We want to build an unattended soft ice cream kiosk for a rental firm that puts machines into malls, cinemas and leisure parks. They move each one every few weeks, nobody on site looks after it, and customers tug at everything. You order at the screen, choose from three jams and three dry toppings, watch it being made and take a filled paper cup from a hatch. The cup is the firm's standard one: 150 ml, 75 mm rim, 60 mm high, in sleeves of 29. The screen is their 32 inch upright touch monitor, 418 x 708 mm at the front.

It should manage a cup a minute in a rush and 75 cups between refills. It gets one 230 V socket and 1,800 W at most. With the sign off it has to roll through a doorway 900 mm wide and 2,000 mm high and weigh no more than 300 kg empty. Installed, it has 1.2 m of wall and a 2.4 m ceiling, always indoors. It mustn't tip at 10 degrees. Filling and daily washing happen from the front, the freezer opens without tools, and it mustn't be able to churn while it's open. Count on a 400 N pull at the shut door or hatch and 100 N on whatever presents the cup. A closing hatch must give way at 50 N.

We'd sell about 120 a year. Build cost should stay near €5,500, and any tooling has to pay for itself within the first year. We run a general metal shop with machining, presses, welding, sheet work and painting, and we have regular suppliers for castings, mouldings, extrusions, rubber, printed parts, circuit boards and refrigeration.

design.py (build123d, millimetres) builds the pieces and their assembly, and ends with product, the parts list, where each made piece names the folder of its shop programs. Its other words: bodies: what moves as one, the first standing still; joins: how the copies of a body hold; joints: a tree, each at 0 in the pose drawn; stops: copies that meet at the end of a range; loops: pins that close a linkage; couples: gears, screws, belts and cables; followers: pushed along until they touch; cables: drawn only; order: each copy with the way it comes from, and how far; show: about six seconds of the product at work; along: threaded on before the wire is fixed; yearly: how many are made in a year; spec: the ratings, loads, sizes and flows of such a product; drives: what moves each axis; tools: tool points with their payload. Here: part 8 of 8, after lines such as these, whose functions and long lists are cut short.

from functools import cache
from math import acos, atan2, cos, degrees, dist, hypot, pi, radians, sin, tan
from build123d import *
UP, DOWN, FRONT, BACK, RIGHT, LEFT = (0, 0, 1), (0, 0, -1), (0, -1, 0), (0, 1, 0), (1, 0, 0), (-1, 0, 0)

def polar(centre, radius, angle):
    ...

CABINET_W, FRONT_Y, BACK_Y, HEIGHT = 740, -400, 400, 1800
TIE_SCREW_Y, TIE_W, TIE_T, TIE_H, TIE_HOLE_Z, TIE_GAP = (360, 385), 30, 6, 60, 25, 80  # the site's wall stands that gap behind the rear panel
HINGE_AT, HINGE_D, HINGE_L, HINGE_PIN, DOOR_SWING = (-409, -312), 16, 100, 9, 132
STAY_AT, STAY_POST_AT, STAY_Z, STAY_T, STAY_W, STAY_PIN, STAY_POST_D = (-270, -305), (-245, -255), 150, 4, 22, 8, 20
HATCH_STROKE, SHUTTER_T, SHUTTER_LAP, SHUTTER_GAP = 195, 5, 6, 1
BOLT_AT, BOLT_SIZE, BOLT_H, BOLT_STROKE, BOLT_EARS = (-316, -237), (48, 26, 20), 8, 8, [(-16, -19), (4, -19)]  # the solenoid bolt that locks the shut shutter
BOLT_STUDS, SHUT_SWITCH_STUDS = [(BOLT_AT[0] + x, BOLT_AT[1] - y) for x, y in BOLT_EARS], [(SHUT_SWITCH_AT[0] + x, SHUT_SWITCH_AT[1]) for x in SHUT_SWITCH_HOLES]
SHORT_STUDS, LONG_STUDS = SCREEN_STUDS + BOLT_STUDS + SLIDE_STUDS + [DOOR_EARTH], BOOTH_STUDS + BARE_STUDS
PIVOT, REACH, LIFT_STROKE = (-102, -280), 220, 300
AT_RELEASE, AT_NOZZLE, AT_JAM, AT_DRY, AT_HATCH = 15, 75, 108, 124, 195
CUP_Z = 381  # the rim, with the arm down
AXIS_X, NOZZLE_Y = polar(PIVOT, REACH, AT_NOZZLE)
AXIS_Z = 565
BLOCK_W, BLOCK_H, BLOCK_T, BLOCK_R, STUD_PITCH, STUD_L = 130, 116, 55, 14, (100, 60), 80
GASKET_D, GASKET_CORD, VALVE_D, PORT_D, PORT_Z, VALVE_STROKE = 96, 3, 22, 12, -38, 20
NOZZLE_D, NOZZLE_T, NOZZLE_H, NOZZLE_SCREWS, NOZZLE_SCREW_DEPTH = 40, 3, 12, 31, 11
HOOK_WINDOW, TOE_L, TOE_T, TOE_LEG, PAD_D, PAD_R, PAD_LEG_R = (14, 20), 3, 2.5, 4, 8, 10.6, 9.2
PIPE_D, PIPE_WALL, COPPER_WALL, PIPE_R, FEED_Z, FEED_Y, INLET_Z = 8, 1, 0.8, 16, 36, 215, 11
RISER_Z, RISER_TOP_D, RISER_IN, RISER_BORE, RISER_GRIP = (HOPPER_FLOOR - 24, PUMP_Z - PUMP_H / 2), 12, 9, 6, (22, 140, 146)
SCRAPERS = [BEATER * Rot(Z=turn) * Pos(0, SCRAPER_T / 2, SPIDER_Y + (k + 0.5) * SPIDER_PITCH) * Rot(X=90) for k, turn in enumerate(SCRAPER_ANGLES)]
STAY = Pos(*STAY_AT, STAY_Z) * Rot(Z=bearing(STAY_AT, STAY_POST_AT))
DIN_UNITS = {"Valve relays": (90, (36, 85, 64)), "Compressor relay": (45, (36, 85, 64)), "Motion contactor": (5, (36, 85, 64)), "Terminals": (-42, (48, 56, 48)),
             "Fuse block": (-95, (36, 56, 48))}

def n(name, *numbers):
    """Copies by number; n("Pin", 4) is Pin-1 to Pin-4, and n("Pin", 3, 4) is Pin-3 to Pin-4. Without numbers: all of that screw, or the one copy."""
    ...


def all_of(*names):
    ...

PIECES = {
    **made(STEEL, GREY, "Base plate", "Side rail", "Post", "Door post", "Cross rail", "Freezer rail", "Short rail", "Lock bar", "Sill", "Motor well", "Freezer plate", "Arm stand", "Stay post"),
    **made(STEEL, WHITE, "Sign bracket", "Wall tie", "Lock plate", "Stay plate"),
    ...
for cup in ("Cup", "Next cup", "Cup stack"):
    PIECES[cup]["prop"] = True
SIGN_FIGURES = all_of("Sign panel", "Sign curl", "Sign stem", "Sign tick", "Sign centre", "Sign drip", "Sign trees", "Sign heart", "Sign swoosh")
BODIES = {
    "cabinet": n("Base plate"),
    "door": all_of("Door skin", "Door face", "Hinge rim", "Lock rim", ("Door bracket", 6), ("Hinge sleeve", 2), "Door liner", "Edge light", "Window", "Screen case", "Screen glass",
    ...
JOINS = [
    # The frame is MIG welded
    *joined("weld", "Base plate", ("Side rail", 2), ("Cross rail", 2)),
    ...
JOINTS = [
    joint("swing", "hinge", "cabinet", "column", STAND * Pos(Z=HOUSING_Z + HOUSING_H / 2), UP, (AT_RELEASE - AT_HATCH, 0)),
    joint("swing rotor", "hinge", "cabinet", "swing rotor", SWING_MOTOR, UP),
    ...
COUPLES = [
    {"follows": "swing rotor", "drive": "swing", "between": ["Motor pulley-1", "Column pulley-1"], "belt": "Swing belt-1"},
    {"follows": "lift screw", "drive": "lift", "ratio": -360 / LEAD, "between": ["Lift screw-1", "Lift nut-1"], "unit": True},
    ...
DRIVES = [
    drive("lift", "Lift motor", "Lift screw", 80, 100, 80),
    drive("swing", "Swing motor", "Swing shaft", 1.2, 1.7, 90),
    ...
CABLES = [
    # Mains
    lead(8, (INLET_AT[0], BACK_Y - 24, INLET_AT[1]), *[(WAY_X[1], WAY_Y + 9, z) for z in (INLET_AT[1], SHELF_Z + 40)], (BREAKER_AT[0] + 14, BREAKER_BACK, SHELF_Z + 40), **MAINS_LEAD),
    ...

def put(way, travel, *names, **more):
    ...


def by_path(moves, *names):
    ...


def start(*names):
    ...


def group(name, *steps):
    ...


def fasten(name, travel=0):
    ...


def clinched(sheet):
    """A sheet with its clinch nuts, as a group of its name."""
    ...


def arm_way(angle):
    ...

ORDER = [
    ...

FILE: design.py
    put(FRONT, 20, "Photo sensor"), *fasten("Sensor screw"), put(FRONT, 20, ("Freezer stud", 4)), put(UP, 20, "Interlock switch"),
    group("beater", start("Beater core"), *[put(FRONT, 230, f"Beater spider-{k}") for k in (4, 3, 2, 1)],
          {"put": n("Beater helix", 2), "from": list(FRONT), "travel": 240}, put(FRONT, 15, "Beater nose"), put(BACK, 15, "Beater shaft"),
          *[step for k, place in enumerate(SCRAPERS, 1) for step in (group(f"scraper {k}", start(f"Scraper-{k}"), put(place.z_axis.direction, 8, f"Scraper pad-{k}")),
                                                                     by_path([(0, -TOE_L - 0.3, 0), place.x_axis.direction * 40], f"@scraper {k}"))],
          put(BACK, 100, "Beater seal")),
    put(FRONT, 400, "@beater"),
    group("piston", start("Valve piston"), put(DOWN, 10, "Valve ring-1"), put(UP, 70, "Valve ring-2")),
    group("freezer door", start("Freezer door"), put(BACK, 20, "Nose bush"), put(BACK, 10, "Interlock magnet"), put(BACK, 10, "Door gasket"), put(DOWN, 15, "Nozzle"), *fasten("Nozzle screw"), put(UP, 120, "@piston")),
    group("valve drive", start("Valve actuator", "Valve rod"), put(DOWN, 10, "Valve yoke")), put(FRONT, 30, "@valve drive"), *fasten("Actuator screw"),
    group("head", start("Head cover"), put(UP, 10, "Head top"), put(BACK, 25, "Keypad"), *fasten("Keypad screw")), put(FRONT, 120, "@head"), *fasten("Head screw"),
    put(FRONT, 120, "@freezer door"), put(FRONT, 25, ("Hand nut", 4)),
    group("spouts", start("Spout bracket"), put(UP, 20, ("Jam spout", 3)), put(DOWN, 20, ("Spout nut", 3)), put(BACK, 20, ("Hose guide", 3)), *fasten("Guide screw")),
    put(FRONT, 100, "@spouts"), *fasten("Spout screw"),
    # Cup magazine
    group("release", start("Release housing"), put(UP, 30, ("Cam pin", 3)), put(DOWN, 25, "Release motor", "Release shaft"), *fasten("Release motor screw"),
          put(UP, 30, "Ring gear"), put(UP, 30, "Drive cam", ("Release cam", 3)), *fasten("Cam screw")),
    group("cup unit", start("Cup deck"), put(DOWN, 40, "Turret motor", "Turret shaft"), *fasten("Turret motor screw"), put(DOWN, 10, "Index switch"), put(DOWN, 35, "Switch nut-3"),
          put(DOWN, 30, "@release"), *fasten("Release screw"), put(UP, 40, "Thrust washer")),
    put(FRONT, 330, "@cup unit"), *fasten("Cup deck screw"),
    group("turret", start("Turret disc-1"), put(DOWN, 10, ("Index magnet", 4)), put(UP, 20, "Turret hub"), *fasten("Hub screw"), put(UP, 20, ("Cup tube", 4)), put(UP, 70, "Turret disc-2")),
    put(UP, 40, "@turret"), *fasten("Hub set screw"), put(UP, 310, ("Cup stack", 3)), put(UP, 380, "Next cup"),
    group("tray", start("Drip tray"), put(LEFT, 10, "Tray end-1"), put(RIGHT, 10, "Tray end-2")), put(UP, 15, "@tray"), put(UP, 15, "Drip grille"),
    group("arm", start("Arm"), put(arm_way(0), 40, "Cup holder"), *fasten("Holder screw"), put(DOWN, 10, ("Holder nut", 2))),
    put(UP, 30, "@arm"), *fasten("Seat screw"), *fasten("Arm screw"), put(UP, 65, "Cup"),
    # Toppings
    clinched("Funnel plate"), clinched("Shelf"),
    group("funnel", start("@Funnel plate"), put(FRONT, 20, ("Funnel side", 2)), put(FRONT, 20, "Funnel front"), put(DOWN, 20, "Chute")),
    group("shelf unit", start("@Shelf"), put(FRONT, 20, "@funnel"), *fasten("Funnel screw"), put(FRONT, 60, *all_of(("Jam pump", 3), ("Jam rotor", 3))), *fasten("Jam pump screw"),
          put(FRONT, 35, "Service switch"), put(BACK, 35, "Service nut")),
    by_path([(0, 0, 30), (0, -720, 0)], "@shelf unit"), *fasten("Shelf screw"), put(UP, 10, "Frame lug"), *fasten("Frame earth screw"),
    put(UP, 10, ("Shelf grommet", 2), "Small grommet-3"),
    group("auger drive", start("Auger plate"), put(BACK, 40, ("Auger motor", 3), ("Auger shaft", 3)), *fasten("Auger motor screw")),
    put(UP, 40, "@auger drive"), *fasten("Auger plate screw"), put(UP, 20, "Breaker"), *fasten("Breaker screw"),
    # Electrics
    clinched("Electrical box"),
    group("box", start("@Electrical box"), put(BACK, 15, ("Standoff", 6)), put(FRONT, 130, "Motor supply", "Screen supply", "Inverter", "Computer", "Router", "LED controller"), *fasten("Unit screw"),
          put(FRONT, 130, "DIN rail"), *fasten("Rail screw"), put(FRONT, 130, *DIN_UNITS),
          put(FRONT, 130, "Earth lug-1"), put(FRONT, 10, "Earth screw-1"), put(BACK, 10, "Earth nut-1"),
          put(FRONT, 130, "Motion board"), *fasten("Board screw"), put(DOWN, 10, ("Box grommet", 2)), put(UP, 10, "Box grommet-3")),
    by_path([(0, -12, 0), (0, 0, 520)], "@box"), *fasten("Box screw", 130), by_path([(0, -12, 0), (0, 0, 500)], "Box lid"), *fasten("Lid screw"),
    put(FRONT, 40, ("Canister", 3), ("Auger", 3)), *fasten("Canister screw"), *fasten("Auger set screw"), put(UP, 15, ("Canister lid", 3)),
    put(UP, 30, "Bottle rack"), *fasten("Rack screw"), put(UP, 100, ("Jam bottle", 3)),
    put(DOWN, 25, "Door switch"), *fasten("Switch screw"),
    # Panels, door and sign
    put(RIGHT, 40, "Side panel-1"), put(LEFT, 40, "Side panel-2"), *fasten("Side screw"), *fasten("Post screw"),
    group("fascia", start("Fascia"), put(BACK, 30, "Fascia rim"), put(BACK, 10, ("Fascia stud", 3))), put(FRONT, 60, "@fascia"), put(BACK, 12, ("Post nut", 6)),
    clinched("Rear panel"),
    group("rear", start("@Rear panel"), put(BACK, 30, "Mains inlet"), *fasten("Inlet screw"), put(BACK, 10, "Earth screw-2"), put(FRONT, 10, "Earth lug-2"), put(FRONT, 10, "Earth nut-2")),
    group("hatch", start("Hatch frame"), group("carrier", start("Shutter carrier"), put(DOWN, 20, "Hatch nut"), *fasten("Hatch nut screw"), put(FRONT, 10, "Shutter"), *fasten("Shutter screw")),
          put(RIGHT, 80, "@carrier"), put(RIGHT, 30, "Hatch buffer"), put(DOWN, 250, "Hatch rod"), *fasten("Rod screw"), put(DOWN, 255, "Hatch motor", "Hatch screw"), *fasten("Hatch motor screw")),
    *[clinched(bracket) for bracket in n("Door bracket", 6)],
    group("booth", start("Booth wall"), put(DOWN, 10, "Booth floor"), put(UP, 10, "Booth top")),
    group("door", start("Door skin"), put(FRONT, 20, ("Short stud", len(SHORT_STUDS)), ("Long stud", len(LONG_STUDS))), put(LEFT, 20, "Hinge rim"), put(RIGHT, 20, "Lock rim"), put(BACK, 50, *[f"@{bracket}" for bracket in n("Door bracket", 6)]),
          put(BACK, 80, "Lock plate", "Stay plate"), put(BACK, 20, ("Hinge sleeve", 2)), put(FRONT, 10, "Door face"), {"put": n("Edge light"), "in_place": "wound"}, put(BACK, 80, "Window"),
          put(BACK, 90, "Screen case", "Screen glass"), put(BACK, 80, "Bolt case", "Bolt tongue"), put(BACK, 10, ("Door nut", len(BOLT_STUDS))), put(BACK, 80, "@hatch"),
          put(BACK, 80, "Shutter guide", "Short guide", "Hatch sensor", "Shutter switch", "Switch plunger", "Earth lug-3"), put(BACK, 80, "@booth"),
          put(BACK, 10, ("Door nut", len(BOLT_STUDS) + 1, len(SHORT_STUDS + LONG_STUDS))),
          put(RIGHT, 35, "Lock barrel", "Lock plug"), put(LEFT, 35, "Lock nut"), put(BACK, 45, "Door liner"), *fasten("Liner screw"), put(BACK, 10, "Door grommet"),
          put(UP, 10, "Door stay"), put(UP, 20, "Stay screw-1"), put(DOWN, 10, "Stay nut")),
    # The door is hung and its stay is screwed on while it stands open, with its hook already fitted; the ways are listed for the shut door
    put(FRONT, 15, "Door seal"), by_path([(0, 0, 38), (0, -40, 0), STAY.x_axis.direction * -320], "@door"), by_path([(0, 0, -13), (0, 90, 0)], "Lock hook"),
    by_path([(0, 0, 20), (0, 95, 0), (560, 0, 0), (0, 620, 0)], "Stay screw-2"),
    group("roof", start("Roof"), put(UP, 15, "Antenna"), put(DOWN, 15, "Antenna nut")),
    put(BACK, 30, "@rear"), *fasten("Rear screw"), by_path([(0, 30, 0), (0, 0, 40)], "@roof"), *fasten("Roof screw"), put(UP, 10, "Roof grommet"),
    put(UP, 20, ("Sign bracket", 2)), *fasten("Sign foot screw"),
    put(UP, 20, ("Wall tie", 2)), *fasten("Tie screw"),
    group("sign", start("Sign board"), put(FRONT, 10, *SIGN_FIGURES), put(BACK, 10, "Sign light")), put(UP, 400, "@sign"), *fasten("Sign screw"),
]


def to(stop):
    return stop - AT_HATCH


SHOW = [
    {"move": {"swing": to(AT_RELEASE), "turret": 360, "agitator": 360}, "seconds": 1},  # the holder fetches a cup
    {"move": {"lift": 105, "release": 360}, "seconds": 0.5},
    {"move": {"lift": 0}, "seconds": 0.3},
    {"move": {"swing": to(AT_NOZZLE)}, "seconds": 0.4},
    {"move": {"lift": 118, "beater": 360}, "seconds": 0.4},  # it is filled as it sinks
    {"move": {"valve": VALVE_STROKE}, "seconds": 0.2},
    {"move": {"lift": 0, "beater": 1080, "mix pump": 1440, "agitator": 720}, "seconds": 0.9, "steady": True},
    {"move": {"valve": 0, "swing": to(AT_JAM)}, "seconds": 0.3},  # jam and nuts
    {"move": {"lift": 120, "jam 1": 360, "jam 2": 360, "jam 3": 360}, "seconds": 0.4},
    {"move": {"swing": to(AT_DRY), "auger 1": 360, "auger 2": 360, "auger 3": 360}, "seconds": 0.4},
    {"move": {"swing": 0}, "seconds": 0.5},  # up to the hatch
    {"move": {"lift": LIFT_STROKE}, "seconds": 0.5},
    {"move": {"hatch bolt": BOLT_STROKE}, "seconds": 0.1},
    {"move": {"hatch": HATCH_STROKE}, "seconds": 0.7},
    {"move": {"hatch": 0}, "seconds": 0.5},
    {"move": {"hatch bolt": 0}, "seconds": 0.1},
    {"move": {"lift": 0, "lock": 90}, "seconds": 0.5},  # the arm parks, and the operator opens up to refill
    {"move": {"door": 120}, "seconds": 1},
]

product = {
    "name": "Soft ice cream vending kiosk",
    "yearly": 120,
    "pieces": PIECES,
    "bodies": BODIES,
    "joins": JOINS,
    "joints": JOINTS,
    "stops": [{"joint": "door", "at": 0, "between": ["Door liner-1", "Door seal-1"]}, {"joint": "door", "at": DOOR_SWING, "between": ["Door stay-1", "Stay screw-2"]}],
    "loops": [{"between": ["stay", "cabinet"], "type": "slot", "at": [*STAY_POST_AT, STAY_Z + STAY_T / 2], "axis": list(UP), "along": list(STAY.x_axis.direction)}],
    "couples": COUPLES,
    "followers": [{"joint": "hatch shut", "between": ["Switch plunger-1", "Shutter-1"], "toward": 1}],
    "drives": DRIVES,
    "tools": [{"on": "Cup holder-1", "at": [*polar(PIVOT, REACH, AT_HATCH), CUP_Z], "payload_kg": 0.3}],
    "cables": CABLES,
    "order": ORDER,
    "show": SHOW,
    "spec": {"size": [None, BACK_Y + TIE_GAP - FRONT_Y, None], "grams": 260000, "volts": 230, "watts": 1800,
             "loads": [{"joint": "beater", "newton_metres": 40}, {"in": "Jacket-1", "bar": 19}, {"in": "Barrel-1", "bar": 1.5}],
             "flows": [{"of": "milk", "bar": 1.5, "in": [AXIS_X, FEED_Y, AXIS_Z + RISER_Z[0] - 5], "out": [AXIS_X, NOZZLE_Y, AXIS_Z - BLOCK_H / 2 - NOZZLE_H + 2],
                        "open": {"valve": VALVE_STROKE}, "shut": {"valve": 0}, "bore": 5}]},
}
